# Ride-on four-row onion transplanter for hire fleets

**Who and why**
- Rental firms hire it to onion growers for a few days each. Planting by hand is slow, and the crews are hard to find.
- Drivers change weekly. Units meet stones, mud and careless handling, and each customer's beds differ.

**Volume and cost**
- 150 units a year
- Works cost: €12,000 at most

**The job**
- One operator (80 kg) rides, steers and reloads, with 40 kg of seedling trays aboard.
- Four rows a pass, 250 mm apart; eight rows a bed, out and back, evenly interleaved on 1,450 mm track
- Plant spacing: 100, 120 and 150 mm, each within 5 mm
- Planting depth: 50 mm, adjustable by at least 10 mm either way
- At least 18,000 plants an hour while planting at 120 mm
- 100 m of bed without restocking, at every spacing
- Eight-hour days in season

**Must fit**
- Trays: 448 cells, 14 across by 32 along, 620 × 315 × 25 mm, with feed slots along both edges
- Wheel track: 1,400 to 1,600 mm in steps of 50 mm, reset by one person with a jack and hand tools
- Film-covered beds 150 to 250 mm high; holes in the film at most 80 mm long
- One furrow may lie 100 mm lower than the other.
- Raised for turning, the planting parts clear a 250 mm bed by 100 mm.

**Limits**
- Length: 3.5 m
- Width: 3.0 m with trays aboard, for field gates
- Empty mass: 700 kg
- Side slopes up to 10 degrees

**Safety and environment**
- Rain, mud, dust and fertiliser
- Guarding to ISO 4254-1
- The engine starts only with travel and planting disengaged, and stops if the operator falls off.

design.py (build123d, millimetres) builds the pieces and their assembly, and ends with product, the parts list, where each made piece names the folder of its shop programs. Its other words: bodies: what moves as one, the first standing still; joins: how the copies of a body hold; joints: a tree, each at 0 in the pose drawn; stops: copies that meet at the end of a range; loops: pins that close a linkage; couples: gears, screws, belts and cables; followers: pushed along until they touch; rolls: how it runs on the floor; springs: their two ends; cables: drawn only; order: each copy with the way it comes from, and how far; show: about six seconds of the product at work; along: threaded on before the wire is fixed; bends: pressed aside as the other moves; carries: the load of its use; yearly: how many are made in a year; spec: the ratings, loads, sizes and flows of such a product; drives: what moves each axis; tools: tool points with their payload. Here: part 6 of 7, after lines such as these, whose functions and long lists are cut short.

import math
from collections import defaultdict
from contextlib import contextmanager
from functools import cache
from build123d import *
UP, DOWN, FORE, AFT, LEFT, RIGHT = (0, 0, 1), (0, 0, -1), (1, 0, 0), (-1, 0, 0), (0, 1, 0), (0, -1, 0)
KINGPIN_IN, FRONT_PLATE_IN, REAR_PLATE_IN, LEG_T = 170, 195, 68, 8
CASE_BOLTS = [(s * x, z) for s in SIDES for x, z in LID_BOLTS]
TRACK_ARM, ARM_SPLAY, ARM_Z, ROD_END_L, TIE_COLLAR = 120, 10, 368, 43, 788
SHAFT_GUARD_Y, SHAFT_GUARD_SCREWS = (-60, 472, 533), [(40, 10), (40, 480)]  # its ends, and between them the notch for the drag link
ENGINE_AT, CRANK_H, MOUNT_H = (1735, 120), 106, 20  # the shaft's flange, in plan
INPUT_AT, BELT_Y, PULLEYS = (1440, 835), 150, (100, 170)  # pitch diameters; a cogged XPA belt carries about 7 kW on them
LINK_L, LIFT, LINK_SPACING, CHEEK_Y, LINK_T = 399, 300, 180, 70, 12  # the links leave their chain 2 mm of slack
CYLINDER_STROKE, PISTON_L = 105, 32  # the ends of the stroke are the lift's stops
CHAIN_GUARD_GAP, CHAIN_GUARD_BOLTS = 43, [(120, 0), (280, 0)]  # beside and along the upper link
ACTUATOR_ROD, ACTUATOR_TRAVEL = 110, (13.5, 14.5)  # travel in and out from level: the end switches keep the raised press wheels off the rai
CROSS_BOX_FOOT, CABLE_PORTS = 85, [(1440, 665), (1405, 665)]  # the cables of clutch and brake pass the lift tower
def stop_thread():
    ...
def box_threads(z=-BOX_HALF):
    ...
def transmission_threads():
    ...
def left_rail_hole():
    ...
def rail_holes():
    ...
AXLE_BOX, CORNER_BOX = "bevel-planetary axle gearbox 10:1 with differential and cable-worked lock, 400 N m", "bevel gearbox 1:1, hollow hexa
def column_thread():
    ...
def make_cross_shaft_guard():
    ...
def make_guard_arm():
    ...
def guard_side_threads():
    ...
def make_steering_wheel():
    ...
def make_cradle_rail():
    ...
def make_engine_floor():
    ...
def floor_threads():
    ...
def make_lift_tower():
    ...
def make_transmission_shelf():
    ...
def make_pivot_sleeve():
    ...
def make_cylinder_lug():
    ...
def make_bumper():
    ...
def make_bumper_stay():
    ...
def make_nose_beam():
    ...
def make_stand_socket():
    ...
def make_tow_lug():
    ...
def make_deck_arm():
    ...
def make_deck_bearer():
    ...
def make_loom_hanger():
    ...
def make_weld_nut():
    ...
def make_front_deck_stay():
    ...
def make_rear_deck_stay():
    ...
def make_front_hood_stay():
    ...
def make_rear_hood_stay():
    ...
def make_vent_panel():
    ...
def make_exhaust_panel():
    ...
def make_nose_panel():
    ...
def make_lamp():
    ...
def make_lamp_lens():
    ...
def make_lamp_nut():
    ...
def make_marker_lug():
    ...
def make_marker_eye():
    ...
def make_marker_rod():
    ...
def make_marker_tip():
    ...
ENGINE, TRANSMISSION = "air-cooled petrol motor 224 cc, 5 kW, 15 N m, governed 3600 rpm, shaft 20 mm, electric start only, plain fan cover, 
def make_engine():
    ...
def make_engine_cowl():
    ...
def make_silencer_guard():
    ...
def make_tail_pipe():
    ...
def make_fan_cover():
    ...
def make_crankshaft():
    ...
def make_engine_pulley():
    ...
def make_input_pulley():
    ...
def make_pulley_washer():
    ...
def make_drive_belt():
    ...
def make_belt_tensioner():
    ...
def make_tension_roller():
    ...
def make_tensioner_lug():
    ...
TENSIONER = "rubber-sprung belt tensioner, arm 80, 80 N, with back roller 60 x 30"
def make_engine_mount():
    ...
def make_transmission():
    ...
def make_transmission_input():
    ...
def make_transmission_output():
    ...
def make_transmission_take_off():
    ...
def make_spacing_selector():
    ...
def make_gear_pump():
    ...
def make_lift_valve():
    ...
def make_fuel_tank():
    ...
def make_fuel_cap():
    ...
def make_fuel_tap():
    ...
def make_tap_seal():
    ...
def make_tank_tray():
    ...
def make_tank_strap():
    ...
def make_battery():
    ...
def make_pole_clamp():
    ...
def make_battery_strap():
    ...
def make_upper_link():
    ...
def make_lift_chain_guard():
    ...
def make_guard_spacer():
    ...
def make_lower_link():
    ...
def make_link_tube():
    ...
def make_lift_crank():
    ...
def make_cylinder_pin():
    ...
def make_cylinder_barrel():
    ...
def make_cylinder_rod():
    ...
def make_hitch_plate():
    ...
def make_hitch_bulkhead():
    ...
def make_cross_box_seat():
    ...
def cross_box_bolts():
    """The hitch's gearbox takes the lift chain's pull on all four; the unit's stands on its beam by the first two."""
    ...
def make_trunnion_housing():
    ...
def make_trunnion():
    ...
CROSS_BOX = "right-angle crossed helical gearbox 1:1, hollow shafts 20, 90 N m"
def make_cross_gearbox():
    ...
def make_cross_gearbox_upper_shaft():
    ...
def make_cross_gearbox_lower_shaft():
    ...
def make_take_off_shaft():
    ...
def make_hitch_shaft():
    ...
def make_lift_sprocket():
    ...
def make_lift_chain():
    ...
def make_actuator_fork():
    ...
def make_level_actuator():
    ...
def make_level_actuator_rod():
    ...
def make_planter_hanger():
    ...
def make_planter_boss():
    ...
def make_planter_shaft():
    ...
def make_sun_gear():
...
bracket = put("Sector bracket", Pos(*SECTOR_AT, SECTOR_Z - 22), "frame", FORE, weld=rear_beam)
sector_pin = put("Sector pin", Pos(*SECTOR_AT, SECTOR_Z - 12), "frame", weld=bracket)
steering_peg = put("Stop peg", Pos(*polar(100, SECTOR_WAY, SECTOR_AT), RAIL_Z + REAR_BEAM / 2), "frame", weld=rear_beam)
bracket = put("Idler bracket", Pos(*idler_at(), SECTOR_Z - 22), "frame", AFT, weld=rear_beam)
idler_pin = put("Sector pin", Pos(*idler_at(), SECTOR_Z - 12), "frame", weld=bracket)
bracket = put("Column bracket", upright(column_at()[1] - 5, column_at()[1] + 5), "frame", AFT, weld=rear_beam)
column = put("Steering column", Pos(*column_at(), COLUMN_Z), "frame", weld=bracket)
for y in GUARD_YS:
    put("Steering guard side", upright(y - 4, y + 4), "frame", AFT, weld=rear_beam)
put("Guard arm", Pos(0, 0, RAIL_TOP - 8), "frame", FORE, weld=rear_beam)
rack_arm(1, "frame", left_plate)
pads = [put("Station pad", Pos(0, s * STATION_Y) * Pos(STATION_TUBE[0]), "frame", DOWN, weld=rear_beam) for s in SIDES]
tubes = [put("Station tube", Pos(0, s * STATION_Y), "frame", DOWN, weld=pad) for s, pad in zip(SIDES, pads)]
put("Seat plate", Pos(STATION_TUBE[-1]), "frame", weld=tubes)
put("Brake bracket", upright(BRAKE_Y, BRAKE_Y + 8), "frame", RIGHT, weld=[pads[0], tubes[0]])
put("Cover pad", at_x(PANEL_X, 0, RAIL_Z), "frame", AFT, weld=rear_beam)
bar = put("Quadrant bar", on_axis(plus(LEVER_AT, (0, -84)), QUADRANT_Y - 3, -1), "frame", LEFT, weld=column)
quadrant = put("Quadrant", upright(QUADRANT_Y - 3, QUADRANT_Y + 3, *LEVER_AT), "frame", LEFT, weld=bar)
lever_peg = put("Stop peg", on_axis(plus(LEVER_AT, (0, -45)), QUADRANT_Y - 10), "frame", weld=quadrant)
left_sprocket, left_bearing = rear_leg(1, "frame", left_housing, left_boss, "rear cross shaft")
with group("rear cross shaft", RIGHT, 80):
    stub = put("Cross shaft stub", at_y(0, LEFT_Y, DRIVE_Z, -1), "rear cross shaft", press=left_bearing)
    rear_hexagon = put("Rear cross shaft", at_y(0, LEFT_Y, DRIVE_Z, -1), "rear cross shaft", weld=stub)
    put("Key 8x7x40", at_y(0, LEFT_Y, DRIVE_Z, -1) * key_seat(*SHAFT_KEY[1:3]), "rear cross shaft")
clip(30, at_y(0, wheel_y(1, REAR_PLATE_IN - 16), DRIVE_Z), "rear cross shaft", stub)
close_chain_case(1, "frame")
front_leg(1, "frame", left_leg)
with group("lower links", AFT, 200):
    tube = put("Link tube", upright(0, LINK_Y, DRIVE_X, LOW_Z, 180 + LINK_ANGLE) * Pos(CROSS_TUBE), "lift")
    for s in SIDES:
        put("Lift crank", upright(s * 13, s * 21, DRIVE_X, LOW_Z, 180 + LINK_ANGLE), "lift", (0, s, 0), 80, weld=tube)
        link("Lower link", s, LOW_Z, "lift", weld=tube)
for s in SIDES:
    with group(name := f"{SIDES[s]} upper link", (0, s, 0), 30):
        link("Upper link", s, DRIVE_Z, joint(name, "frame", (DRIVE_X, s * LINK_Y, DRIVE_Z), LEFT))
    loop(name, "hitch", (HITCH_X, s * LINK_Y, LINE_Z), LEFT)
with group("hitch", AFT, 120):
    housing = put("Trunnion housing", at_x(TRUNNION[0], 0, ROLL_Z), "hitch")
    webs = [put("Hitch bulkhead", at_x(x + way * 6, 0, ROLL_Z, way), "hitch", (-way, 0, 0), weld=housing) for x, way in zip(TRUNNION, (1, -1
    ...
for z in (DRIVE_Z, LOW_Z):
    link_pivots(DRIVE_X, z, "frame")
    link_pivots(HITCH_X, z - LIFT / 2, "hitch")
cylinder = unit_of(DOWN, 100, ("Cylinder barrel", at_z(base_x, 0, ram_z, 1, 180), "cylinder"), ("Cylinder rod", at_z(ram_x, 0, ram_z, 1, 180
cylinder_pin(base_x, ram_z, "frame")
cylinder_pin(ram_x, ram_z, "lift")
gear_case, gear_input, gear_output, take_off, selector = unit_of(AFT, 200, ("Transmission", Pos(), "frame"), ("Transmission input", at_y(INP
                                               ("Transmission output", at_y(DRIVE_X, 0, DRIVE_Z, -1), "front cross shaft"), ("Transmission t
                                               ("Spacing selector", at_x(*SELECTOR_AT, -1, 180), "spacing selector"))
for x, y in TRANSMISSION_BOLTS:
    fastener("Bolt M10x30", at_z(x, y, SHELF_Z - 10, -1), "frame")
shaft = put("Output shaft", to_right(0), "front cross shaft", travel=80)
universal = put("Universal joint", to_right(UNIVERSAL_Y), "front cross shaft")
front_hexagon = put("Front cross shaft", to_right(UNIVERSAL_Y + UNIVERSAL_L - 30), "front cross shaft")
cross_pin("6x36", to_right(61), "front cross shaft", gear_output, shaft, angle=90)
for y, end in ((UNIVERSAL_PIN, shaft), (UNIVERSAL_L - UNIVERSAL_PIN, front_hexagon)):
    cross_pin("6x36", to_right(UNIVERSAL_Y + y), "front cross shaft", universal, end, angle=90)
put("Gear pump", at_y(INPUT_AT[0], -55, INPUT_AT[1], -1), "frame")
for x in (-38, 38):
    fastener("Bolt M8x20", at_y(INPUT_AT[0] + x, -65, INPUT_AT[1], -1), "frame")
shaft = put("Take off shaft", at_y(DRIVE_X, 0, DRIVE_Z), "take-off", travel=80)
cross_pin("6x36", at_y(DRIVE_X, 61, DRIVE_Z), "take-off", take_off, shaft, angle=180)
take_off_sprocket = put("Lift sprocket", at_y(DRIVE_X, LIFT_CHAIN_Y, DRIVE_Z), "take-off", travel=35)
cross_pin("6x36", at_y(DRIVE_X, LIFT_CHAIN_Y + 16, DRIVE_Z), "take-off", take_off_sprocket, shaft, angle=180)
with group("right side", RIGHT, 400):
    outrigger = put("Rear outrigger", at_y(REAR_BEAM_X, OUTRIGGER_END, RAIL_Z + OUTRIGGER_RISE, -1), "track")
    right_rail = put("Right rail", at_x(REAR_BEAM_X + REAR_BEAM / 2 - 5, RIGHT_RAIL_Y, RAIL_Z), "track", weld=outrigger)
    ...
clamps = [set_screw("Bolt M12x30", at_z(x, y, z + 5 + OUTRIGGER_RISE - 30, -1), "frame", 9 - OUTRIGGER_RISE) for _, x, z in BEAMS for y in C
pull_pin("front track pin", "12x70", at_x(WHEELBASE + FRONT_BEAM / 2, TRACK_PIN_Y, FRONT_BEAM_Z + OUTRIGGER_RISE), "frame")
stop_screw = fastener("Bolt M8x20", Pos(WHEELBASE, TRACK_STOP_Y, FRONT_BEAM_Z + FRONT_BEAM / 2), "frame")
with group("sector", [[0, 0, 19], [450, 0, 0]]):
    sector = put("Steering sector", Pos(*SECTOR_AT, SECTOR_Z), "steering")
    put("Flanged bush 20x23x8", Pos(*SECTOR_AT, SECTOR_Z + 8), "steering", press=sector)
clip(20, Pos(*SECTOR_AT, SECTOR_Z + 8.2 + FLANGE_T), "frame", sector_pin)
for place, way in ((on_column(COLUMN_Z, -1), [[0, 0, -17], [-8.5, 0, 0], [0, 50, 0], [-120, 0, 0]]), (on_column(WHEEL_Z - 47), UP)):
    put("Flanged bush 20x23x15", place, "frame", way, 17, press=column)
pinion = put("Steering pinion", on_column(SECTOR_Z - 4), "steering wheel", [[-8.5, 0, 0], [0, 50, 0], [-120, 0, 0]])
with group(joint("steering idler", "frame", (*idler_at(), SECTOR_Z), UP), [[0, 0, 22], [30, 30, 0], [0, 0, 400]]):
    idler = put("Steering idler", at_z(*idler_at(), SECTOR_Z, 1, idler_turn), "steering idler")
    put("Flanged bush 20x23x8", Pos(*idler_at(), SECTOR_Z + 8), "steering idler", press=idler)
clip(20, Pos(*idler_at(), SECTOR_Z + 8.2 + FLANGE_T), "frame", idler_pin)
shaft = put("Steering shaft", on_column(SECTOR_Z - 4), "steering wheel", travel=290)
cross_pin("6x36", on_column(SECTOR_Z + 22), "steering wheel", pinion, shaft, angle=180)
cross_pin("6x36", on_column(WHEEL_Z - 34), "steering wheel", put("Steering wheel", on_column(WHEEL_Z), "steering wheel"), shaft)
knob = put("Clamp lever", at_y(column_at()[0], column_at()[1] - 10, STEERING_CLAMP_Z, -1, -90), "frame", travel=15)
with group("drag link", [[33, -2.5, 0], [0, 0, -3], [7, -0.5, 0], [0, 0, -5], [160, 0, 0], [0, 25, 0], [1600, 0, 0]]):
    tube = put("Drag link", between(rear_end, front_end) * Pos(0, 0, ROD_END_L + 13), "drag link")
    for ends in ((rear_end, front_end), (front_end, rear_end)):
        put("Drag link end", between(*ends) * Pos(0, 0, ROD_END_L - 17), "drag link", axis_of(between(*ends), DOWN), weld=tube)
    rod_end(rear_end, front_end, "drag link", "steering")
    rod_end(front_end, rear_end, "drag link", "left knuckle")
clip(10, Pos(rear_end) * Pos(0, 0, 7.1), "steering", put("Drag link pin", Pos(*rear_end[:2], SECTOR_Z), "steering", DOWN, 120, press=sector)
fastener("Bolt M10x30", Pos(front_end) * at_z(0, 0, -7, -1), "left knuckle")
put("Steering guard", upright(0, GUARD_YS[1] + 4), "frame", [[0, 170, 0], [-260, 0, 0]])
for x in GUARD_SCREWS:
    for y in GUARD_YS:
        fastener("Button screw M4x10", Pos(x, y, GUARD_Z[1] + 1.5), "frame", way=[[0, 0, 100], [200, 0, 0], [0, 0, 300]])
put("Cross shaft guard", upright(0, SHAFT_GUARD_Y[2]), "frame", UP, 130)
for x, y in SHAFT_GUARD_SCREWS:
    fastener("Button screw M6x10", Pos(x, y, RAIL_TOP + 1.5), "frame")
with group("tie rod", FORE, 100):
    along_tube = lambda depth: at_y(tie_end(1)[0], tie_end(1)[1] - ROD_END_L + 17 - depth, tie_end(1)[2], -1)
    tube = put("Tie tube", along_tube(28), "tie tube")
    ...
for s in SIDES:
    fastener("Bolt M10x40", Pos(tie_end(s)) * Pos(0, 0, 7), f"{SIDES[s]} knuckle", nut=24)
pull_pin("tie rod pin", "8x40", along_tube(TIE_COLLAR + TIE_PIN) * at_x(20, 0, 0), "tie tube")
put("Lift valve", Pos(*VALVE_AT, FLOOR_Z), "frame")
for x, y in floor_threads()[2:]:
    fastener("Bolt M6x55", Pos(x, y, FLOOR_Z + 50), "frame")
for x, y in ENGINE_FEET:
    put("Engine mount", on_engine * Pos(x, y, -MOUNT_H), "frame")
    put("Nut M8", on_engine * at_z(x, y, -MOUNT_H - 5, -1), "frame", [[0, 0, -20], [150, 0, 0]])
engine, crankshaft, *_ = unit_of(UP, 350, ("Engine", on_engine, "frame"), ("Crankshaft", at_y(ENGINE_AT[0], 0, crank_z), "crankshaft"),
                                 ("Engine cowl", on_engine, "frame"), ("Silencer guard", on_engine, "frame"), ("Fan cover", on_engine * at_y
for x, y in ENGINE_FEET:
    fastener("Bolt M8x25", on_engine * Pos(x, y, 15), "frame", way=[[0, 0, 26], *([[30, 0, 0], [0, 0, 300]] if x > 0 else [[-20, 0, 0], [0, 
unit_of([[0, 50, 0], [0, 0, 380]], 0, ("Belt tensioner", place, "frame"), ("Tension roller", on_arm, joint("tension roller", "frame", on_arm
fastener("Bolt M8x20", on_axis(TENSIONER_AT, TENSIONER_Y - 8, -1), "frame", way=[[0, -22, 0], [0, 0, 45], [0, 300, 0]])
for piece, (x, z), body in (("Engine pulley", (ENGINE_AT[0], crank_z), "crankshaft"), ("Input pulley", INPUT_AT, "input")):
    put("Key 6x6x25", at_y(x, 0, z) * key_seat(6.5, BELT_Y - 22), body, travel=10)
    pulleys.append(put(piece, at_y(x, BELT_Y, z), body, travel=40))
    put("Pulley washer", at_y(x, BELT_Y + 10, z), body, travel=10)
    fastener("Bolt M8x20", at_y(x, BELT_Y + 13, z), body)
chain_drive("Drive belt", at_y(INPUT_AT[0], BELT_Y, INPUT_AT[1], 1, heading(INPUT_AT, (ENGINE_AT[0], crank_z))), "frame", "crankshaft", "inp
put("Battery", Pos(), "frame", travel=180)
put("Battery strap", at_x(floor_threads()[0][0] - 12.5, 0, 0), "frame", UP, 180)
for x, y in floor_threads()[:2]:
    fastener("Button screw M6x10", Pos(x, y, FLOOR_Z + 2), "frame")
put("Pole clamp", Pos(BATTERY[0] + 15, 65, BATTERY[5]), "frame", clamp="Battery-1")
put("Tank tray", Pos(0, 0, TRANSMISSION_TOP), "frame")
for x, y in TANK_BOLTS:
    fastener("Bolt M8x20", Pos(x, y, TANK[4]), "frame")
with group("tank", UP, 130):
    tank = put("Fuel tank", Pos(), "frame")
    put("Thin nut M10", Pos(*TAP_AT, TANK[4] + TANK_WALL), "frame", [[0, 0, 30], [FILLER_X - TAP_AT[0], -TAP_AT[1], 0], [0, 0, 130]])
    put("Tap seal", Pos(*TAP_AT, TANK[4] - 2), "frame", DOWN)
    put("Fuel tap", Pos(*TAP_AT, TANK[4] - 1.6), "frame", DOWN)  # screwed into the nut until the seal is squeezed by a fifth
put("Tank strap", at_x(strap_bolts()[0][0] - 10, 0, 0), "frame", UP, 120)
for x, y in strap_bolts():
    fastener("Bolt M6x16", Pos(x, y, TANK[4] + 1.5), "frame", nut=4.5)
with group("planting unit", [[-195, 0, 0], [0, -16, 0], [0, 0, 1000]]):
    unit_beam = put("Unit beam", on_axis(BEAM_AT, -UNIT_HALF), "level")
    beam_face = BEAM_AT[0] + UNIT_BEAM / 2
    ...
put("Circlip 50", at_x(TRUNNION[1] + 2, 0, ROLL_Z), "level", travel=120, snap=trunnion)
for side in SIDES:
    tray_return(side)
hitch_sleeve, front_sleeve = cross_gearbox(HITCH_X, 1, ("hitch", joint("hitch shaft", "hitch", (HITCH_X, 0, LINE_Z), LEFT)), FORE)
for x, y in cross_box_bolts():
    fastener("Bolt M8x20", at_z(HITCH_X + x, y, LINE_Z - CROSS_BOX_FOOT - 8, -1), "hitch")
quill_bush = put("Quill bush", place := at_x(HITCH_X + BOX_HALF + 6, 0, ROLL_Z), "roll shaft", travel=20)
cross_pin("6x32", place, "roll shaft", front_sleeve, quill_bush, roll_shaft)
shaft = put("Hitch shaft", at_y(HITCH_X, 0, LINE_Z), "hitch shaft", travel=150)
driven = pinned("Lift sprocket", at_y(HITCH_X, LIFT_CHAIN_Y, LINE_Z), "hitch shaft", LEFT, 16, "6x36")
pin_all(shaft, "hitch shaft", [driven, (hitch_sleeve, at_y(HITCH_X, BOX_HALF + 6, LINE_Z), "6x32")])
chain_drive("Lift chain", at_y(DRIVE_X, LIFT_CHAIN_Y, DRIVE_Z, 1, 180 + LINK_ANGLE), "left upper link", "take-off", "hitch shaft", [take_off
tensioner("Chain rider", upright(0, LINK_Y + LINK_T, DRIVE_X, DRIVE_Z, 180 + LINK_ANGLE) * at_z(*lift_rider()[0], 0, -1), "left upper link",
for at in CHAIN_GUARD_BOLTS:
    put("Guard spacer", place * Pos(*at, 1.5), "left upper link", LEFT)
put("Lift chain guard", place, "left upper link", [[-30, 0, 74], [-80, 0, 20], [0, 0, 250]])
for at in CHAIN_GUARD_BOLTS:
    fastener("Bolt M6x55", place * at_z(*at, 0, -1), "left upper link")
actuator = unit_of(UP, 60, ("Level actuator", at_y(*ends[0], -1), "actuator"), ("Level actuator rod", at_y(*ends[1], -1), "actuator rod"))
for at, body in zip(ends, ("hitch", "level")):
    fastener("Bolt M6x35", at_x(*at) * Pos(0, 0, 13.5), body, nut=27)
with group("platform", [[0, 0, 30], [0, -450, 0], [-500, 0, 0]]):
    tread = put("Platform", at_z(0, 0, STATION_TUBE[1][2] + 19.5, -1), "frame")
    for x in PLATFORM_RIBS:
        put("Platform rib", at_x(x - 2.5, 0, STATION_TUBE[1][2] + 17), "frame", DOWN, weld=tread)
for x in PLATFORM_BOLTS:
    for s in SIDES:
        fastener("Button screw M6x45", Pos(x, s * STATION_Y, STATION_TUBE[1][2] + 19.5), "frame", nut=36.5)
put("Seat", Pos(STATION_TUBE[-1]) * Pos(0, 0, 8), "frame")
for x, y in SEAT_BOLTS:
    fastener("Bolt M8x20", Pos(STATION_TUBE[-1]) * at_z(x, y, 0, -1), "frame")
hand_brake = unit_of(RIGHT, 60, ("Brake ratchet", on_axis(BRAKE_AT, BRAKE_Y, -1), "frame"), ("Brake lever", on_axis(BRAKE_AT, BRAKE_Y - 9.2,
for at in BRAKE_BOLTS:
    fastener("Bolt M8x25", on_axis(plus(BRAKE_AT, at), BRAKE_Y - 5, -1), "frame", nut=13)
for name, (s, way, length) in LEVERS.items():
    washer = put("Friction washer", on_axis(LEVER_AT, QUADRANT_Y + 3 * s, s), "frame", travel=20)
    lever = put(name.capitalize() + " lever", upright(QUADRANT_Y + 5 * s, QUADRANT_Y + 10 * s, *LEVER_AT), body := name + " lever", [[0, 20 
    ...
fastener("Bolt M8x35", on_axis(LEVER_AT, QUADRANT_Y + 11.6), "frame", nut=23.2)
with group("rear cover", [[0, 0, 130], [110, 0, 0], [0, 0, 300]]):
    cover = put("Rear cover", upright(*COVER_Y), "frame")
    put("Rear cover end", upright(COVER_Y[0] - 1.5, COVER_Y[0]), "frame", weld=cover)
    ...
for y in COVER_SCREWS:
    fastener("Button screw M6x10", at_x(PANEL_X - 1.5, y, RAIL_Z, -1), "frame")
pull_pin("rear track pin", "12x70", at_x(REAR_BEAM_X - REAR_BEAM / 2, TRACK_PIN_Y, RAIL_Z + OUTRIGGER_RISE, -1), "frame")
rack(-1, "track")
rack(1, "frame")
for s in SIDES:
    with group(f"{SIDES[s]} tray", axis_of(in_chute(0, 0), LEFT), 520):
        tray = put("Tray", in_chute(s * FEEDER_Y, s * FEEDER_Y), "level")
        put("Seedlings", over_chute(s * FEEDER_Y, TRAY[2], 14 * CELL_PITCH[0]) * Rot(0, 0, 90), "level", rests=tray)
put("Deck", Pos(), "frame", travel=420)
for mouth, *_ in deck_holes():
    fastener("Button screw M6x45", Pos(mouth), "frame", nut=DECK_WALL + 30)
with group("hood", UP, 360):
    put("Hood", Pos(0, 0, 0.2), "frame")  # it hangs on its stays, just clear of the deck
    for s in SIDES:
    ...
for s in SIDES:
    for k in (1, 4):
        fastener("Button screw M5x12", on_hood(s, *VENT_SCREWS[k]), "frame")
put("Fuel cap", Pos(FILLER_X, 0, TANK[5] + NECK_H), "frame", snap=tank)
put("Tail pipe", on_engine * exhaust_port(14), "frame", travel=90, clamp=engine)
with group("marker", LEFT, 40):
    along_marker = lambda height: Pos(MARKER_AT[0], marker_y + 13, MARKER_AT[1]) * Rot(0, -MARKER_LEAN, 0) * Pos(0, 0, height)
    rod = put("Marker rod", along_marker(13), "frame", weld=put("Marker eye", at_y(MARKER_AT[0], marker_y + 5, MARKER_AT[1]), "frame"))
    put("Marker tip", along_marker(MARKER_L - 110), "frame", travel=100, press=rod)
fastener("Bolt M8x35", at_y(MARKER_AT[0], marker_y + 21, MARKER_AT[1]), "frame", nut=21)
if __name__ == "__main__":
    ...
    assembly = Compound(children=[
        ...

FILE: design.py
        *[place * make_cross_shaft_guard() for place in PLACES["Cross shaft guard"]],  # Cross shaft guard
        *[place * make_guard_arm() for place in PLACES["Guard arm"]],  # Guard arm
        *[place * make_steering_wheel() for place in PLACES["Steering wheel"]],  # Steering wheel
        *[place * make_cradle_rail() for place in PLACES["Cradle rail"]],  # Cradle rail

        *[place * make_engine_floor() for place in PLACES["Engine floor"]],  # Engine floor
        *[place * make_lift_tower() for place in PLACES["Lift tower"]],  # Lift tower
        *[place * make_transmission_shelf() for place in PLACES["Transmission shelf"]],  # Transmission shelf
        *[place * make_pivot_sleeve() for place in PLACES["Pivot sleeve"]],  # Pivot sleeve
        *[place * make_cylinder_lug() for place in PLACES["Cylinder lug"]],  # Cylinder lug
        *[place * make_bumper() for place in PLACES["Bumper"]],  # Bumper
        *[place * make_bumper_stay() for place in PLACES["Bumper stay"]],  # Bumper stay
        *[place * make_nose_beam() for place in PLACES["Nose beam"]],  # Nose beam
        *[place * make_stand_socket() for place in PLACES["Stand socket"]],  # Stand socket
        *[place * make_tow_lug() for place in PLACES["Tow lug"]],  # Tow lug
        *[place * make_deck_arm() for place in PLACES["Deck arm"]],  # Deck arm
        *[place * make_deck_bearer() for place in PLACES["Deck bearer"]],  # Deck bearer
        *[place * make_loom_hanger() for place in PLACES["Loom hanger"]],  # Loom hanger
        *[place * make_weld_nut() for place in PLACES["Weld nut"]],  # Weld nut
        *[place * make_front_deck_stay() for place in PLACES["Front deck stay"]],  # Front deck stay
        *[place * make_rear_deck_stay() for place in PLACES["Rear deck stay"]],  # Rear deck stay
        *[place * make_front_hood_stay() for place in PLACES["Front hood stay"]],  # Front hood stay
        *[place * make_rear_hood_stay() for place in PLACES["Rear hood stay"]],  # Rear hood stay
        *[place * make_vent_panel() for place in PLACES["Vent panel"]],  # Vent panel
        *[place * make_exhaust_panel() for place in PLACES["Exhaust panel"]],  # Exhaust panel
        *[place * make_nose_panel() for place in PLACES["Nose panel"]],  # Nose panel
        *[place * make_lamp() for place in PLACES["Lamp"]],  # Lamp
        *[place * make_lamp_lens() for place in PLACES["Lamp lens"]],  # Lamp lens
        *[place * make_lamp_nut() for place in PLACES["Lamp nut"]],  # Lamp nut
        *[place * make_marker_lug() for place in PLACES["Marker lug"]],  # Marker lug
        *[place * make_marker_eye() for place in PLACES["Marker eye"]],  # Marker eye
        *[place * make_marker_rod() for place in PLACES["Marker rod"]],  # Marker rod
        *[place * make_marker_tip() for place in PLACES["Marker tip"]],  # Marker tip
        *[place * make_engine() for place in PLACES["Engine"]],  # Engine
        *[place * make_engine_cowl() for place in PLACES["Engine cowl"]],  # Engine cowl
        *[place * make_silencer_guard() for place in PLACES["Silencer guard"]],  # Silencer guard
        *[place * make_tail_pipe() for place in PLACES["Tail pipe"]],  # Tail pipe
        *[place * make_fan_cover() for place in PLACES["Fan cover"]],  # Fan cover
        *[place * make_crankshaft() for place in PLACES["Crankshaft"]],  # Crankshaft
        *[place * make_engine_pulley() for place in PLACES["Engine pulley"]],  # Engine pulley
        *[place * make_input_pulley() for place in PLACES["Input pulley"]],  # Input pulley
        *[place * make_pulley_washer() for place in PLACES["Pulley washer"]],  # Pulley washer
        *[place * make_drive_belt() for place in PLACES["Drive belt"]],  # Drive belt
        *[place * make_belt_tensioner() for place in PLACES["Belt tensioner"]],  # Belt tensioner
        *[place * make_tension_roller() for place in PLACES["Tension roller"]],  # Tension roller
        *[place * make_tensioner_lug() for place in PLACES["Tensioner lug"]],  # Tensioner lug
        *[place * make_engine_mount() for place in PLACES["Engine mount"]],  # Engine mount
        *[place * make_transmission() for place in PLACES["Transmission"]],  # Transmission
        *[place * make_transmission_input() for place in PLACES["Transmission input"]],  # Transmission input
        *[place * make_transmission_output() for place in PLACES["Transmission output"]],  # Transmission output
        *[place * make_transmission_take_off() for place in PLACES["Transmission take off"]],  # Transmission take off
        *[place * make_spacing_selector() for place in PLACES["Spacing selector"]],  # Spacing selector
        *[place * make_gear_pump() for place in PLACES["Gear pump"]],  # Gear pump
        *[place * make_lift_valve() for place in PLACES["Lift valve"]],  # Lift valve
        *[place * make_fuel_tank() for place in PLACES["Fuel tank"]],  # Fuel tank
        *[place * make_fuel_cap() for place in PLACES["Fuel cap"]],  # Fuel cap
        *[place * make_fuel_tap() for place in PLACES["Fuel tap"]],  # Fuel tap
        *[place * make_tap_seal() for place in PLACES["Tap seal"]],  # Tap seal
        *[place * make_tank_tray() for place in PLACES["Tank tray"]],  # Tank tray
        *[place * make_tank_strap() for place in PLACES["Tank strap"]],  # Tank strap
        *[place * make_battery() for place in PLACES["Battery"]],  # Battery
        *[place * make_pole_clamp() for place in PLACES["Pole clamp"]],  # Pole clamp
        *[place * make_battery_strap() for place in PLACES["Battery strap"]],  # Battery strap
        *[place * make_upper_link() for place in PLACES["Upper link"]],  # Upper link
        *[place * make_lift_chain_guard() for place in PLACES["Lift chain guard"]],  # Lift chain guard
        *[place * make_guard_spacer() for place in PLACES["Guard spacer"]],  # Guard spacer
        *[place * make_lower_link() for place in PLACES["Lower link"]],  # Lower link
        *[place * make_link_tube() for place in PLACES["Link tube"]],  # Link tube
        *[place * make_lift_crank() for place in PLACES["Lift crank"]],  # Lift crank
        *[place * make_cylinder_pin() for place in PLACES["Cylinder pin"]],  # Cylinder pin
        *[place * make_cylinder_barrel() for place in PLACES["Cylinder barrel"]],  # Cylinder barrel
        *[place * make_cylinder_rod() for place in PLACES["Cylinder rod"]],  # Cylinder rod
        *[place * make_hitch_plate() for place in PLACES["Hitch plate"]],  # Hitch plate
        *[place * make_hitch_bulkhead() for place in PLACES["Hitch bulkhead"]],  # Hitch bulkhead
        *[place * make_cross_box_seat() for place in PLACES["Cross box seat"]],  # Cross box seat
        *[place * make_trunnion_housing() for place in PLACES["Trunnion housing"]],  # Trunnion housing
        *[place * make_trunnion() for place in PLACES["Trunnion"]],  # Trunnion
        *[place * make_cross_gearbox() for place in PLACES["Cross gearbox"]],  # Cross gearbox
        *[place * make_cross_gearbox_upper_shaft() for place in PLACES["Cross gearbox upper shaft"]],  # Cross gearbox upper shaft
        *[place * make_cross_gearbox_lower_shaft() for place in PLACES["Cross gearbox lower shaft"]],  # Cross gearbox lower shaft
        *[place * make_take_off_shaft() for place in PLACES["Take off shaft"]],  # Take off shaft
        *[place * make_hitch_shaft() for place in PLACES["Hitch shaft"]],  # Hitch shaft
        *[place * make_lift_sprocket() for place in PLACES["Lift sprocket"]],  # Lift sprocket
        *[place * make_lift_chain() for place in PLACES["Lift chain"]],  # Lift chain
        *[place * make_actuator_fork() for place in PLACES["Actuator fork"]],  # Actuator fork
        *[place * make_level_actuator() for place in PLACES["Level actuator"]],  # Level actuator
        *[place * make_level_actuator_rod() for place in PLACES["Level actuator rod"]],  # Level actuator rod
        *[place * make_planter_hanger() for place in PLACES["Planter hanger"]],  # Planter hanger
        *[place * make_planter_boss() for place in PLACES["Planter boss"]],  # Planter boss
        *[place * make_planter_shaft() for place in PLACES["Planter shaft"]],  # Planter shaft
        *[place * make_sun_gear() for place in PLACES["Sun gear"]],  # Sun gear
        *[place * make_large_idler() for place in PLACES["Large idler"]],  # Large idler
        *[place * make_small_idler() for place in PLACES["Small idler"]],  # Small idler
        *[place * make_planet_sleeve() for place in PLACES["Planet sleeve"]],  # Planet sleeve
        *[place * make_fixed_pinion() for place in PLACES["Fixed pinion"]],  # Fixed pinion
        *[place * make_beak_gear() for place in PLACES["Beak gear"]],  # Beak gear
        *[place * make_first_case() for place in PLACES["First case"]],  # First case
        *[place * make_first_lid() for place in PLACES["First lid"]],  # First lid
        *[place * make_second_case() for place in PLACES["Second case"]],  # Second case
        *[place * make_second_lid() for place in PLACES["Second lid"]],  # Second lid
        *[place * make_jaw_cam() for place in PLACES["Jaw cam"]],  # Jaw cam
        *[place * make_beak_holder() for place in PLACES["Beak holder"]],  # Beak holder
        *[place * make_jaw_pin() for place in PLACES["Jaw pin"]],  # Jaw pin
        *[place * make_jaw_boss() for place in PLACES["Jaw boss"]],  # Jaw boss
        *[place * make_front_jaw_lever() for place in PLACES["Front jaw lever"]],  # Front jaw lever
        *[place * make_rear_jaw_lever() for place in PLACES["Rear jaw lever"]],  # Rear jaw lever
        *[place * make_jaw() for place in PLACES["Jaw"]],  # Jaw
        *[place * make_jaw_spring() for place in PLACES["Jaw spring"]],  # Jaw spring
        *[place * make_planter_sprocket() for place in PLACES["Planter sprocket"]],  # Planter sprocket
        *[place * make_line_sprocket() for place in PLACES["Line sprocket"]],  # Line sprocket
        *[place * make_planter_chain() for place in PLACES["Planter chain"]],  # Planter chain
        *[place * make_press_pivot_rod() for place in PLACES["Press pivot rod"]],  # Press pivot rod
        *[place * make_press_stop_rod() for place in PLACES["Press stop rod"]],  # Press stop rod
        *[place * make_press_arm() for place in PLACES["Press arm"]],  # Press arm
        *[place * make_press_arm_boss() for place in PLACES["Press arm boss"]],  # Press arm boss
        *[place * make_press_axle() for place in PLACES["Press axle"]],  # Press axle
        *[place * make_press_axle_collar() for place in PLACES["Press axle collar"]],  # Press axle collar
        *[place * make_press_wheel() for place in PLACES["Press wheel"]],  # Press wheel
        *[place * make_press_spring() for place in PLACES["Press spring"]],  # Press spring
        *[place * make_spring_peg() for place in PLACES["Spring peg"]],  # Spring peg
        *[place * make_sensor_bracket() for place in PLACES["Sensor bracket"]],  # Sensor bracket
        *[place * make_sensor_pin() for place in PLACES["Sensor pin"]],  # Sensor pin
        *[place * make_sensor_arm() for place in PLACES["Sensor arm"]],  # Sensor arm
        *[place * make_sensor_tie() for place in PLACES["Sensor tie"]],  # Sensor tie
        *[place * make_cable_anchor() for place in PLACES["Cable anchor"]],  # Cable anchor
        *[place * make_sensor_roller() for place in PLACES["Sensor roller"]],  # Sensor roller
        *[place * make_sensor_spindle() for place in PLACES["Sensor spindle"]],  # Sensor spindle
        *[place * make_unit_beam() for place in PLACES["Unit beam"]],  # Unit beam
        *[place * make_head_plate() for place in PLACES["Head plate"]],  # Head plate
        *[place * make_level_post() for place in PLACES["Level post"]],  # Level post
        *[place * make_inner_wall() for place in PLACES["Inner wall"]],  # Inner wall
        *[place * make_outer_wall() for place in PLACES["Outer wall"]],  # Outer wall
        *[place * make_roll_shaft() for place in PLACES["Roll shaft"]],  # Roll shaft
        *[place * make_quill_bush() for place in PLACES["Quill bush"]],  # Quill bush
        *[place * make_line_shaft() for place in PLACES["Line shaft"]],  # Line shaft
        *[place * make_jackshaft() for place in PLACES["Jackshaft"]],  # Jackshaft
        *[place * make_camshaft() for place in PLACES["Camshaft"]],  # Camshaft
        *[place * make_feeder_sprocket() for place in PLACES["Feeder sprocket"]],  # Feeder sprocket
        *[place * make_feeder_chain() for place in PLACES["Feeder chain"]],  # Feeder chain
        *[place * make_jackshaft_boss() for place in PLACES["Jackshaft boss"]],  # Jackshaft boss
        *[place * make_jack_gear() for place in PLACES["Jack gear"]],  # Jack gear
        *[place * make_cam_gear() for place in PLACES["Cam gear"]],  # Cam gear
        *[place * make_cam_hub() for place in PLACES["Cam hub"]],  # Cam hub
        *[place * make_centre_hub() for place in PLACES["Centre hub"]],  # Centre hub
        *[place * make_camshaft_collar() for place in PLACES["Camshaft collar"]],  # Camshaft collar
        *[place * make_push_cam() for place in PLACES["Push cam"]],  # Push cam
        *[place * make_carrier_cam() for place in PLACES["Carrier cam"]],  # Carrier cam
        *[place * make_feed_finger() for place in PLACES["Feed finger"]],  # Feed finger
        *[place * make_star_wheel() for place in PLACES["Star wheel"]],  # Star wheel
        *[place * make_small_hub() for place in PLACES["Small hub"]],  # Small hub
        *[place * make_detent_leaf() for place in PLACES["Detent leaf"]],  # Detent leaf
        *[place * make_detent_bar() for place in PLACES["Detent bar"]],  # Detent bar
        *[place * make_feed_shaft() for place in PLACES["Feed shaft"]],  # Feed shaft
        *[place * make_pin_wheel() for place in PLACES["Pin wheel"]],  # Pin wheel
        *[place * make_feed_brake() for place in PLACES["Feed brake"]],  # Feed brake
        *[place * make_feed_brake_hub() for place in PLACES["Feed brake hub"]],  # Feed brake hub
        *[place * make_feeder_side() for place in PLACES["Feeder side"]],  # Feeder side
        *[place * make_chute_bar() for place in PLACES["Chute bar"]],  # Chute bar
        *[place * make_guide_bar() for place in PLACES["Guide bar"]],  # Guide bar
        *[place * make_chute() for place in PLACES["Chute"]],  # Chute
        *[place * make_return_guide() for place in PLACES["Return guide"]],  # Return guide
        *[place * make_tray_return() for place in PLACES["Tray return"]],  # Tray return
        *[place * make_return_side() for place in PLACES["Return side"]],  # Return side
        *[place * make_apron() for place in PLACES["Apron"]],  # Apron
        *[place * make_leaf_rod() for place in PLACES["Leaf rod"]],  # Leaf rod
        *[place * make_leaf_divider() for place in PLACES["Leaf divider"]],  # Leaf divider
        *[place * make_cheek_spacer() for place in PLACES["Cheek spacer"]],  # Cheek spacer
        *[place * make_tray_guide() for place in PLACES["Tray guide"]],  # Tray guide
        *[place * make_push_guide() for place in PLACES["Push guide"]],  # Push guide
        *[place * make_push_bar() for place in PLACES["Push bar"]],  # Push bar
        *[place * make_push_pin() for place in PLACES["Push pin"]],  # Push pin
        *[place * make_push_lug() for place in PLACES["Push lug"]],  # Push lug
        *[place * make_push_spring() for place in PLACES["Push spring"]],  # Push spring
        *[place * make_carrier_shaft() for place in PLACES["Carrier shaft"]],  # Carrier shaft
        *[place * make_carrier_arm() for place in PLACES["Carrier arm"]],  # Carrier arm
        *[place * make_carrier_bar() for place in PLACES["Carrier bar"]],  # Carrier bar
        *[place * make_plug_comb() for place in PLACES["Plug comb"]],  # Plug comb
        *[place * make_carrier_lever() for place in PLACES["Carrier lever"]],  # Carrier lever
        *[place * make_carrier_spring() for place in PLACES["Carrier spring"]],  # Carrier spring
        *[place * make_stripper() for place in PLACES["Stripper"]],  # Stripper
        *[place * make_gear_guard() for place in PLACES["Gear guard"]],  # Gear guard
        *[place * make_front_shield() for place in PLACES["Front shield"]],  # Front shield
        *[place * make_drop_funnel() for place in PLACES["Drop funnel"]],  # Drop funnel
        *[place * make_funnel_plate() for place in PLACES["Funnel plate"]],  # Funnel plate
        *[place * make_rider_lug() for place in PLACES["Rider lug"]],  # Rider lug
        *[place * make_belt_plate() for place in PLACES["Belt plate"]],  # Belt plate
        *[place * make_idle_roller() for place in PLACES["Idle roller"]],  # Idle roller
        *[place * make_drive_roller() for place in PLACES["Drive roller"]],  # Drive roller
        *[place * make_geared_roller() for place in PLACES["Geared roller"]],  # Geared roller
        *[place * make_cross_belt() for place in PLACES["Cross belt"]],  # Cross belt
        *[place * make_belt_gear() for place in PLACES["Belt gear"]],  # Belt gear
        *[place * make_belt_sprocket() for place in PLACES["Belt sprocket"]],  # Belt sprocket
        *[place * make_double_sprocket() for place in PLACES["Double sprocket"]],  # Double sprocket
        *[place * make_left_belt_chain() for place in PLACES["Left belt chain"]],  # Left belt chain
        *[place * make_right_belt_chain() for place in PLACES["Right belt chain"]],  # Right belt chain
        *[place * make_tray() for place in PLACES["Tray"]],  # Tray
        *[place * make_seedlings() for place in PLACES["Seedlings"]],  # Seedlings
        *[place * make_rack_outrigger() for place in PLACES["Rack outrigger"]],  # Rack outrigger
        *[place * make_rack_arm() for place in PLACES["Rack arm"]],  # Rack arm
        *[place * make_rack_socket() for place in PLACES["Rack socket"]],  # Rack socket
        *[place * make_clamp_lever() for place in PLACES["Clamp lever"]],  # Clamp lever
        *[place * make_rack_post() for place in PLACES["Rack post"]],  # Rack post
        *[place * make_post_cap() for place in PLACES["Post cap"]],  # Post cap
        *[place * make_strut_plug() for place in PLACES["Strut plug"]],  # Strut plug
        *[place * make_rack_strut() for place in PLACES["Rack strut"]],  # Rack strut
        *[place * make_rack_rung() for place in PLACES["Rack rung"]],  # Rack rung
        *[place * make_rack_top_rod() for place in PLACES["Rack top rod"]],  # Rack top rod
        *[place * make_shelf() for place in PLACES["Shelf"]],  # Shelf
        *[place * make_rack_loop() for place in PLACES["Rack loop"]],  # Rack loop
        *[place * make_tray_keeper() for place in PLACES["Tray keeper"]],  # Tray keeper
        *[place * make_shelf_stopper() for place in PLACES["Shelf stopper"]],  # Shelf stopper
        *[place * make_spare_tray() for place in PLACES["Spare tray"]],  # Spare tray
        *[place * make_spare_seedlings() for place in PLACES["Spare seedlings"]],  # Spare seedlings
        *[place * make_station_pad() for place in PLACES["Station pad"]],  # Station pad
        *[place * make_station_tube() for place in PLACES["Station tube"]],  # Station tube
        *[place * make_platform() for place in PLACES["Platform"]],  # Platform
        *[place * make_platform_rib() for place in PLACES["Platform rib"]],  # Platform rib
        *[place * make_seat_plate() for place in PLACES["Seat plate"]],  # Seat plate
        *[place * make_brake_bracket() for place in PLACES["Brake bracket"]],  # Brake bracket
        *[place * make_brake_ratchet() for place in PLACES["Brake ratchet"]],  # Brake ratchet
        *[place * make_brake_lever() for place in PLACES["Brake lever"]],  # Brake lever
        *[place * make_seat() for place in PLACES["Seat"]],  # Seat
        *[place * make_cover_pad() for place in PLACES["Cover pad"]],  # Cover pad
        *[place * make_rear_cover() for place in PLACES["Rear cover"]],  # Rear cover
        *[place * make_rear_cover_end() for place in PLACES["Rear cover end"]],  # Rear cover end
        *[place * make_switch_nut() for place in PLACES["Switch nut"]],  # Switch nut
        *[place * make_stop_button() for place in PLACES["Stop button"]],  # Stop button

        *[place * make_lanyard_switch() for place in PLACES["Lanyard switch"]],  # Lanyard switch
        *[place * make_key_switch() for place in PLACES["Key switch"]],  # Key switch
        *[place * make_level_switch() for place in PLACES["Level switch"]],  # Level switch
        *[place * make_light_switch() for place in PLACES["Light switch"]],  # Light switch
        *[place * make_control_board() for place in PLACES["Control board"]],  # Control board
        *[place * make_board_spacer() for place in PLACES["Board spacer"]],  # Board spacer
        *[place * make_quadrant_bar() for place in PLACES["Quadrant bar"]],  # Quadrant bar
        *[place * make_quadrant() for place in PLACES["Quadrant"]],  # Quadrant
        *[place * make_speed_lever() for place in PLACES["Speed lever"]],  # Speed lever
        *[place * make_lift_lever() for place in PLACES["Lift lever"]],  # Lift lever
        *[place * make_friction_washer() for place in PLACES["Friction washer"]],  # Friction washer
        *[place * make_lever_knob() for place in PLACES["Lever knob"]],  # Lever knob
        *[place * make_lever_switch() for place in PLACES["Lever switch"]],  # Lever switch
        *[place * make_proximity_switch() for place in PLACES["Proximity switch"]],  # Proximity switch
        *[place * make_bearing_6002_inner() for place in PLACES["Bearing 6002 inner"]],  # Bearing 6002 inner
        *[place * make_bearing_6002_outer() for place in PLACES["Bearing 6002 outer"]],  # Bearing 6002 outer
        *[place * make_bearing_6004_inner() for place in PLACES["Bearing 6004 inner"]],  # Bearing 6004 inner
        *[place * make_bearing_6004_outer() for place in PLACES["Bearing 6004 outer"]],  # Bearing 6004 outer
        *[place * make_bearing_6205_inner() for place in PLACES["Bearing 6205 inner"]],  # Bearing 6205 inner
        *[place * make_bearing_6205_outer() for place in PLACES["Bearing 6205 outer"]],  # Bearing 6205 outer
        *[place * make_bearing_6206_inner() for place in PLACES["Bearing 6206 inner"]],  # Bearing 6206 inner
        *[place * make_bearing_6206_outer() for place in PLACES["Bearing 6206 outer"]],  # Bearing 6206 outer
        *[place * make_bolt_m6x16() for place in PLACES["Bolt M6x16"]],  # Bolt M6x16
        *[place * make_bolt_m6x35() for place in PLACES["Bolt M6x35"]],  # Bolt M6x35
        *[place * make_bolt_m6x55() for place in PLACES["Bolt M6x55"]],  # Bolt M6x55
        *[place * make_bolt_m8x20() for place in PLACES["Bolt M8x20"]],  # Bolt M8x20
        *[place * make_bolt_m8x25() for place in PLACES["Bolt M8x25"]],  # Bolt M8x25
        *[place * make_bolt_m8x35() for place in PLACES["Bolt M8x35"]],  # Bolt M8x35
        *[place * make_bolt_m8x60() for place in PLACES["Bolt M8x60"]],  # Bolt M8x60
        *[place * make_bolt_m10x30() for place in PLACES["Bolt M10x30"]],  # Bolt M10x30
        *[place * make_bolt_m10x40() for place in PLACES["Bolt M10x40"]],  # Bolt M10x40
        *[place * make_bolt_m12x30() for place in PLACES["Bolt M12x30"]],  # Bolt M12x30
        *[place * make_bush_10x12x25() for place in PLACES["Bush 10x12x25"]],  # Bush 10x12x25
        *[place * make_bush_12x14x12() for place in PLACES["Bush 12x14x12"]],  # Bush 12x14x12
        *[place * make_bush_20x23x12() for place in PLACES["Bush 20x23x12"]],  # Bush 20x23x12
        *[place * make_button_screw_m3x6() for place in PLACES["Button screw M3x6"]],  # Button screw M3x6
        *[place * make_button_screw_m4x8() for place in PLACES["Button screw M4x8"]],  # Button screw M4x8
        *[place * make_button_screw_m4x10() for place in PLACES["Button screw M4x10"]],  # Button screw M4x10
        *[place * make_button_screw_m4x12() for place in PLACES["Button screw M4x12"]],  # Button screw M4x12
        *[place * make_button_screw_m4x16() for place in PLACES["Button screw M4x16"]],  # Button screw M4x16
        *[place * make_button_screw_m5x8() for place in PLACES["Button screw M5x8"]],  # Button screw M5x8
        *[place * make_button_screw_m5x12() for place in PLACES["Button screw M5x12"]],  # Button screw M5x12
        *[place * make_button_screw_m5x20() for place in PLACES["Button screw M5x20"]],  # Button screw M5x20
        *[place * make_button_screw_m6x10() for place in PLACES["Button screw M6x10"]],  # Button screw M6x10
        *[place * make_button_screw_m6x45() for place in PLACES["Button screw M6x45"]],  # Button screw M6x45
        *[place * make_circlip_8() for place in PLACES["Circlip 8"]],  # Circlip 8
        *[place * make_circlip_10() for place in PLACES["Circlip 10"]],  # Circlip 10
        *[place * make_circlip_12() for place in PLACES["Circlip 12"]],  # Circlip 12
        *[place * make_circlip_15() for place in PLACES["Circlip 15"]],  # Circlip 15
        *[place * make_circlip_20() for place in PLACES["Circlip 20"]],  # Circlip 20
        *[place * make_circlip_25() for place in PLACES["Circlip 25"]],  # Circlip 25
        *[place * make_circlip_30() for place in PLACES["Circlip 30"]],  # Circlip 30
        *[place * make_circlip_35() for place in PLACES["Circlip 35"]],  # Circlip 35
        *[place * make_circlip_50() for place in PLACES["Circlip 50"]],  # Circlip 50
        *[place * make_dowel_8x24() for place in PLACES["Dowel 8x24"]],  # Dowel 8x24
        *[place * make_flanged_bush_15x17x4() for place in PLACES["Flanged bush 15x17x4"]],  # Flanged bush 15x17x4
        *[place * make_flanged_bush_20x23x8() for place in PLACES["Flanged bush 20x23x8"]],  # Flanged bush 20x23x8
        *[place * make_flanged_bush_20x23x15() for place in PLACES["Flanged bush 20x23x15"]],  # Flanged bush 20x23x15
        *[place * make_flanged_bush_40x44x30() for place in PLACES["Flanged bush 40x44x30"]],  # Flanged bush 40x44x30
        *[place * make_flanged_bush_35x39x12() for place in PLACES["Flanged bush 35x39x12"]],  # Flanged bush 35x39x12
        *[place * make_flanged_bush_50x55x25() for place in PLACES["Flanged bush 50x55x25"]],  # Flanged bush 50x55x25
        *[place * make_key_6x6x25() for place in PLACES["Key 6x6x25"]],  # Key 6x6x25
        *[place * make_key_8x7x40() for place in PLACES["Key 8x7x40"]],  # Key 8x7x40
        *[place * make_lock_pin_12x70() for place in PLACES["Lock pin 12x70"]],  # Lock pin 12x70
        *[place * make_lock_pin_8x40() for place in PLACES["Lock pin 8x40"]],  # Lock pin 8x40
        *[place * make_nut_m5() for place in PLACES["Nut M5"]],  # Nut M5
        *[place * make_nut_m6() for place in PLACES["Nut M6"]],  # Nut M6
        *[place * make_nut_m8() for place in PLACES["Nut M8"]],  # Nut M8
        *[place * make_nut_m10() for place in PLACES["Nut M10"]],  # Nut M10
        *[place * make_nut_m12() for place in PLACES["Nut M12"]],  # Nut M12
        *[place * make_shaft_seal_30x52x7() for place in PLACES["Shaft seal 30x52x7"]],  # Shaft seal 30x52x7
        *[place * make_shaft_seal_35x62x7() for place in PLACES["Shaft seal 35x62x7"]],  # Shaft seal 35x62x7
        *[place * make_shaft_seal_62x72x6() for place in PLACES["Shaft seal 62x72x6"]],  # Shaft seal 62x72x6
        *[place * make_shim_15() for place in PLACES["Shim 15"]],  # Shim 15
        *[place * make_shim_20() for place in PLACES["Shim 20"]],  # Shim 20
        *[place * make_spring_pin_5x24() for place in PLACES["Spring pin 5x24"]],  # Spring pin 5x24
        *[place * make_spring_pin_6x32() for place in PLACES["Spring pin 6x32"]],  # Spring pin 6x32
        *[place * make_spring_pin_6x36() for place in PLACES["Spring pin 6x36"]],  # Spring pin 6x36
        *[place * make_spring_pin_8x60() for place in PLACES["Spring pin 8x60"]],  # Spring pin 8x60
        *[place * make_spring_pin_10x60() for place in PLACES["Spring pin 10x60"]],  # Spring pin 10x60
        *[place * make_sunk_screw_m4x12() for place in PLACES["Sunk screw M4x12"]],  # Sunk screw M4x12
        *[place * make_sunk_screw_m4x20() for place in PLACES["Sunk screw M4x20"]],  # Sunk screw M4x20
        *[place * make_thin_nut_m8() for place in PLACES["Thin nut M8"]],  # Thin nut M8
        *[place * make_thin_nut_m10() for place in PLACES["Thin nut M10"]],  # Thin nut M10
        *[place * make_thin_nut_m12() for place in PLACES["Thin nut M12"]],  # Thin nut M12
        *[place * make_washer_m8() for place in PLACES["Washer M8"]],  # Washer M8
        *[place * make_wide_washer_m5() for place in PLACES["Wide washer M5"]],  # Wide washer M5
        *[place * make_wide_washer_m6() for place in PLACES["Wide washer M6"]],  # Wide washer M6
    ])

product = {
    "name": "Ride-on four-row onion transplanter",
    "yearly": 150,
    "pieces": {
        "Cam follower": bought("cam follower KR16, stud M6", "bearing steel", "steel", 19, threads=threads([((0, 0, -16), UP, 6, 8)], True)),
        "Follower spacer": bought("round steel spacer 6.2 x 12 x 3", "steel", ZINC, 2),
        "Bearing boss": made("bearing_boss", S235, SILVER),
        "Leg boss": made("leg_boss", S235, SILVER),
        "Hood": made("hood", "ASA", RED),
        "Deck": made("deck", "ASA", RED),
        "Right cheek": made("right_cheek", "ASA", RED),
        "Left cheek": made("left_cheek", "ASA", RED),
        "Front tyre": made("front_tyre", "rubber NR", "#4b4943 rubber"),
        "Rear tyre": made("rear_tyre", "rubber NR", "#4b4943 rubber"),
        "Rear beam": made("rear_beam", S235, SILVER),
        "Front beam": made("front_beam", S235, DARK, threads=threads(stop_thread())),
        "Rear outrigger": made("rear_outrigger", S235, SILVER),
        "Front outrigger": made("front_outrigger", S355, DARK),
        "Clamp boss": made("clamp_boss", S235, SILVER, threads=tapped([(0, 0)], 12, 16)),
        "Left rail": made("left_rail", S235, SILVER, threads=threads(left_rail_hole())),
        "Right rail": made("right_rail", S235, DARK, threads=threads(rail_holes())),
        "Side shaft cover": made("side_shaft_cover", DC01, SILVER),
        "Front leg plate": made("front_leg_plate", S355, SILVER),
        "Front leg": made("front_leg", S235, SILVER),
        "Guard hanger": made("guard_hanger", S235, SILVER),
        "Guard plate": made("guard_plate", S235, SILVER),
        "Guard bar": made("guard_bar", S235, SILVER),
        "Guard plug": bought("ribbed tube plug 34 x 4", "LDPE", "#8a8d90 plastic", 6),
        "Gearbox seat": made("gearbox_seat", S235, SILVER),
        "Rear leg plate": made("rear_leg_plate", S355, "#d5d8dc paint", threads=tapped(CASE_BOLTS, 6, LEG_T)),
        "Chain case wall": made("chain_case_wall", S235, "#d5d8dc paint"),
        "Chain case lid": made("chain_case_lid", S235, "#d5d8dc paint"),
        "Lid spacer": made("lid_spacer", S235, "#d5d8dc paint"),
        "Hub housing": made("hub_housing", S235, DARK),
        "Axle housing": made("axle_housing", S235, SILVER),
        "Rear axle": made("rear_axle", CRMO, OILED),
        "Rear hub": made("rear_hub", S235, DARK),
        "Rear rim": made("rear_rim", S235, DARK),
        "Front rim": made("front_rim", S235, DARK),
        "Rear spoke": made("rear_spoke", S235, DARK),
        "Front spoke": made("front_spoke", S235, DARK),
        "Rear gusset": made("rear_gusset", S235, DARK),
        "Front gusset": made("front_gusset", S235, DARK),
        "Axle sprocket": bought("sprocket 10B-1, 30 teeth, hexagon bore 25", C45, "steel", 1650),
        "Leg sprocket": bought("sprocket 10B-1, 13 teeth, bore 30, keyway 8", C45, "steel", 450),
        "Leg chain": bought("roller chain 10B-1, simplex, 66 pitches", "steel", OILED, 990),
        "Chain rider": made("chain_rider", C45, OILED, threads=tapped([(0, 0)], 8, 19)),
        "Long chain rider": made("long_chain_rider", C45, OILED, threads=tapped([(0, 0)], 8, 21)),
        "Axle gearbox": bought(AXLE_BOX, "cast iron", "#b9b8b4 paint", 13500, threads=threads(box_threads())),
        "Axle gearbox input": bought(AXLE_BOX, "steel", "steel", 880),
        "Axle gearbox stub": bought(AXLE_BOX, "steel", "steel", 970),
        "Axle gearbox sleeve": bought(AXLE_BOX, "steel", "steel", 2300),
        "Rear cross shaft": made("rear_cross_shaft", S355, ZINC),
        "Cross shaft stub": made("cross_shaft_stub", S355, ZINC),
        "Corner gearbox": bought(CORNER_BOX, "cast iron", DARK, 3600, threads=threads(box_threads())),
        "Corner gearbox sleeve": bought(CORNER_BOX, "steel", "steel", 1500),
        "Corner gearbox output": bought(CORNER_BOX, "steel", "steel", 245),
        "Front cross shaft": made("front_cross_shaft", C45, ZINC),
        "Output shaft": made("output_shaft", C45, ZINC),
        "Universal joint": bought("double universal joint DIN 808 D, 40 x 128, hexagon bores 19 C11", "steel", OILED, 850),
        "Side shaft": made("side_shaft", S355, ZINC),
        "Kingpin": made("kingpin", S355, DARK),
        "Stub axle": made("stub_axle", S355, DARK),
        "Dust cap": bought("snap-on hub dust cap 62", "PP", "#303030 plastic", 15),
        "Kingpin cap": made("kingpin_cap", S235, ZINC),
        "Track arm": made("track_arm", S235, DARK),
        "Steering arm": made("steering_arm", S235, ZINC),
        "Steering post": made("steering_post", S235, ZINC, threads=threads([((0, 0, 0), UP, 10, 20)])),
        "Rod end": bought("slim rod end, female M10, ball bore 10", "zinc steel", ZINC, 55, threads=threads([((ROD_END_L, 0, 0), AFT, 10, 20)])),
        "Rod end ball": bought("slim rod end, female M10, ball bore 10", "bearing steel", "chrome", 17),
        "Drag link": made("drag_link", S355, SILVER),
        "Drag link end": made("drag_link_end", S355, SILVER, threads=threads([((0, 0, 0), UP, 10, 23)], True)),
        "Tie rod": made("tie_rod", C45, ZINC, threads=threads([((0, 0, 0), UP, 10, 23)], True)),
        "Tie tube end": made("tie_tube_end", S235, SILVER, threads=threads([((0, 0, 0), UP, 10, 23)], True)),
        "Tie tube": made("tie_tube", S235, SILVER),
        "Tie collar": made("tie_collar", S235, SILVER, threads=threads([((20, 0, 22), AFT, 10, 10)])),
        "Tie rod guard": made("tie_rod_guard", S235, DARK),
        "Steering sector": made("steering_sector", S355, ZINC),
        "Drag link pin": made("drag_link_pin", C45, ZINC),
        "Steering idler": made("steering_idler", S355, ZINC),
        "Idler bracket": made("idler_bracket", S235, SILVER),
        "Sector bracket": made("sector_bracket", S235, SILVER),
        "Sector pin": made("sector_pin", S355, SILVER),
        "Stop peg": made("stop_peg", S235, SILVER),
        "Steering pinion": made("steering_pinion", C45, ZINC),
        "Steering shaft": made("steering_shaft", SHAFTING, ZINC),
        "Steering column": made("steering_column", S235, SILVER, threads=threads(column_thread())),
        "Column bracket": made("column_bracket", S235, SILVER),
        "Steering guard side": made("steering_guard_side", S235, DARK, threads=threads(guard_side_threads())),
        "Steering guard": made("steering_guard", DC01, DARK),
        "Cross shaft guard": made("cross_shaft_guard", DC01, SILVER),
        "Guard arm": made("guard_arm", S235, SILVER, threads=tapped(SHAFT_GUARD_SCREWS[:1], 6, 8)),
        "Steering wheel": bought("steering hand wheel 300, three spokes, bore 20", "PP on steel", "black plastic", 900),
        "Cradle rail": made("cradle_rail", S235, DARK),
        "Engine floor": made("engine_floor", S235, DARK, threads=tapped(floor_threads(), 6, 5)),
        "Lift tower": made("lift_tower", S235, DARK),
        "Transmission shelf": made("transmission_shelf", S235, DARK),
        "Pivot sleeve": made("pivot_sleeve", C45, ZINC),
        "Cylinder lug": made("cylinder_lug", S235, DARK),
        "Bumper": made("bumper", S235, SILVER),
        "Bumper stay": made("bumper_stay", S235, SILVER),
        "Nose beam": made("nose_beam", S235, SILVER),
        "Stand socket": made("stand_socket", S235, SILVER),
        "Tow lug": made("tow_lug", S235, SILVER),
        "Deck arm": made("deck_arm", S235, DARK),
        "Deck bearer": made("deck_bearer", S235, DARK),
        "Loom hanger": made("loom_hanger", S235, SILVER),
        "Weld nut": bought("hexagon weld nut DIN 929 M5", "mild steel", DARK, 2, threads=tapped([(0, 0)], 5, 4)),
        "Front deck stay": made("front_deck_stay", S235, DARK),
        "Rear deck stay": made("rear_deck_stay", S235, DARK),
        "Front hood stay": made("front_hood_stay", S235, DARK),
        "Rear hood stay": made("rear_hood_stay", S235, DARK),
        "Vent panel": made("vent_panel", DC01, "#2f3033 paint"),
        "Exhaust panel": made("exhaust_panel", DC01, "#2f3033 paint"),
        "Nose panel": made("nose_panel", "ABS", "black plastic"),
        "Lamp": bought("LED head lamp 12 V 10 W, hollow M16 stud", "PC", "#26282b plastic", 150, threads=threads([((0, 0, -22), UP, 16, 22)], True)),
        "Lamp lens": bought("LED head lamp 12 V 10 W, hollow M16 stud", "PC", "#c9d0d8 plastic", 50),
        "Lamp nut": bought("thin panel nut M16", "steel", ZINC, 18, threads=tapped([(0, 0)], 16, 8)),
        "Marker lug": made("marker_lug", S235, SILVER),
        "Marker eye": made("marker_eye", S235, BLACK),
        "Marker rod": made("marker_rod", S235, BLACK),
        "Marker tip": made("marker_tip", POM, "#f2502e plastic"),
        "Engine": bought(ENGINE, "cast aluminium", "aluminium", 15000),
        "Engine cowl": bought(ENGINE, "pressed steel", BLACK, 2500),
        "Silencer guard": bought(ENGINE, "aluminised steel", ZINC, 300),
        "Tail pipe": bought("exhaust tail pipe 25 x 110 with band clamp", "stainless steel", "steel", 130),
        "Fan cover": bought(ENGINE, "pressed steel", ZINC, 400),
        "Crankshaft": bought(ENGINE, "forged steel", "steel", 1750, threads=threads([((0, 0, BELT_Y + 9), DOWN, 8, 20)])),
        "Engine pulley": bought("V-belt pulley SPA 100, bore 20, keyway 6", "cast iron", OILED, 1050),
        "Input pulley": bought("V-belt pulley SPA 170, bore 20, keyway 6", "cast iron", OILED, 3200),
        "Pulley washer": bought("large washer 8.4 x 30 x 3", "steel", ZINC, 15),
        "Drive belt": bought("cogged wedge belt XPA 1057", "rubber", "black rubber", 120),
        "Belt tensioner": bought(TENSIONER, "steel and rubber", "#2d5aa0 paint", 330, threads=tapped([(0, 0)], 8, 18)),
        "Tension roller": bought(TENSIONER, "PA6", "black plastic", 130),
        "Tensioner lug": made("tensioner_lug", S235, DARK),
        "Engine mount": bought("rubber buffer mount 40 x 20 M8, stud 20 mm and tapped hole", "rubber NR on steel", "black rubber", 75, threads=threads([((0, 0, -20), UP, 8, 20)], True) + threads([((0, 0, MOUNT_H), DOWN, 8, 11)])),
        "Transmission": bought(TRANSMISSION, "cast aluminium and iron", "aluminium", 29000, threads=threads(transmission_threads())),
        "Transmission input": bought(TRANSMISSION, "steel", "steel", 1200, threads=threads([((0, 0, BELT_Y + 9), DOWN, 8, 20)])),
        "Transmission output": bought(TRANSMISSION, "steel", "steel", 2000),
        "Transmission take off": bought(TRANSMISSION, "steel", "steel", 2000),
        "Spacing selector": bought(TRANSMISSION, "steel", ZINC, 220),
        "Gear pump": bought("hydraulic gear pump 1.6 cc, 100 bar, ports G1/4", "aluminium", "aluminium", 1400),
        "Lift valve": bought("hydraulic two-spool valve, cable operated: hand spool raise-hold-automatic and sprung 3/3 sensor spool, with relief and lock valve, ports G1/4", "cast iron", BLACK, 2100),
        "Fuel tank": made("fuel_tank", "HDPE", "#e8e6dc plastic"),
        "Fuel cap": bought("vented fuel cap with NBR gasket, snap-in, 42 mm", "PA6", "black plastic", 60),
        "Fuel tap": bought("bulkhead fuel tap with strainer, stud M10", "brass", "brass", 55, threads=threads([((0, 0, 16), DOWN, 10, 14)], True)),
        "Tap seal": bought("flat sealing washer 10 x 19 x 2", "rubber FKM", "black rubber", 1),
        "Tank tray": made("tank_tray", S235, ZINC),
        "Tank strap": made("tank_strap", S235, ZINC),
        "Battery": bought("sealed lead-acid battery 12 V 20 Ah", "lead and PP", "black plastic", 6500),
        "Pole clamp": bought("insulated battery pole clamp with starter stud and 15 A fuse", "brass in PA6", "red plastic", 45),
        "Battery strap": made("battery_strap", S235, ZINC),
        "Upper link": made("upper_link", S355, SILVER, threads=tapped(CHAIN_GUARD_BOLTS, 6, LINK_T)),
        "Lift chain guard": made("lift_chain_guard", DC01, SILVER),
        "Guard spacer": made("guard_spacer", S235, ZINC),
        "Lower link": made("lower_link", S355, SILVER),
        "Link tube": made("link_tube", S355, SILVER),
        "Lift crank": made("lift_crank", S355, SILVER),
        "Cylinder pin": made("cylinder_pin", C45, ZINC),

        "Cylinder barrel": bought(f"hydraulic lift cylinder, bore 40, rod 25, stroke {CYLINDER_STROKE}, eyes 20", "steel", BLACK, 2034),
        "Cylinder rod": bought(f"hydraulic lift cylinder, bore 40, rod 25, stroke {CYLINDER_STROKE}, eyes 20", "steel, hard chromed", "chrome", 1279),
        "Hitch plate": made("hitch_plate", S235, SILVER),
        "Hitch bulkhead": made("hitch_bulkhead", S235, SILVER),
        "Cross box seat": made("cross_box_seat", S235, SILVER),
        "Trunnion housing": made("trunnion_housing", S235, SILVER),
        "Trunnion": made("trunnion", S355, DARK),
        "Cross gearbox": bought(CROSS_BOX, "cast iron", DARK, 3900, threads=threads([((x, y, -CROSS_BOX_FOOT), UP, 8, 16) for x, y in cross_box_bolts()])),
        "Cross gearbox upper shaft": bought(CROSS_BOX, "steel", "steel", 600),
        "Cross gearbox lower shaft": bought(CROSS_BOX, "bronze", "bronze", 660),
        "Take off shaft": made("take_off_shaft", SHAFTING, ZINC),
        "Hitch shaft": made("hitch_shaft", SHAFTING, ZINC),
        "Lift sprocket": bought("sprocket 08B-1, 15 teeth, bore 20, cross hole 6", C45, "steel", 320),
        "Lift chain": bought("roller chain 08B-1, simplex, 78 pitches", "steel", OILED, 690),
        "Actuator fork": made("actuator_fork", S235, SILVER),
        "Level actuator": bought(f"sealed levelling actuator 12 V 3 A, 1500 N, stroke {sum(ACTUATOR_TRAVEL):g}, with built-in end switches", "aluminium and zinc", "aluminium", 673),
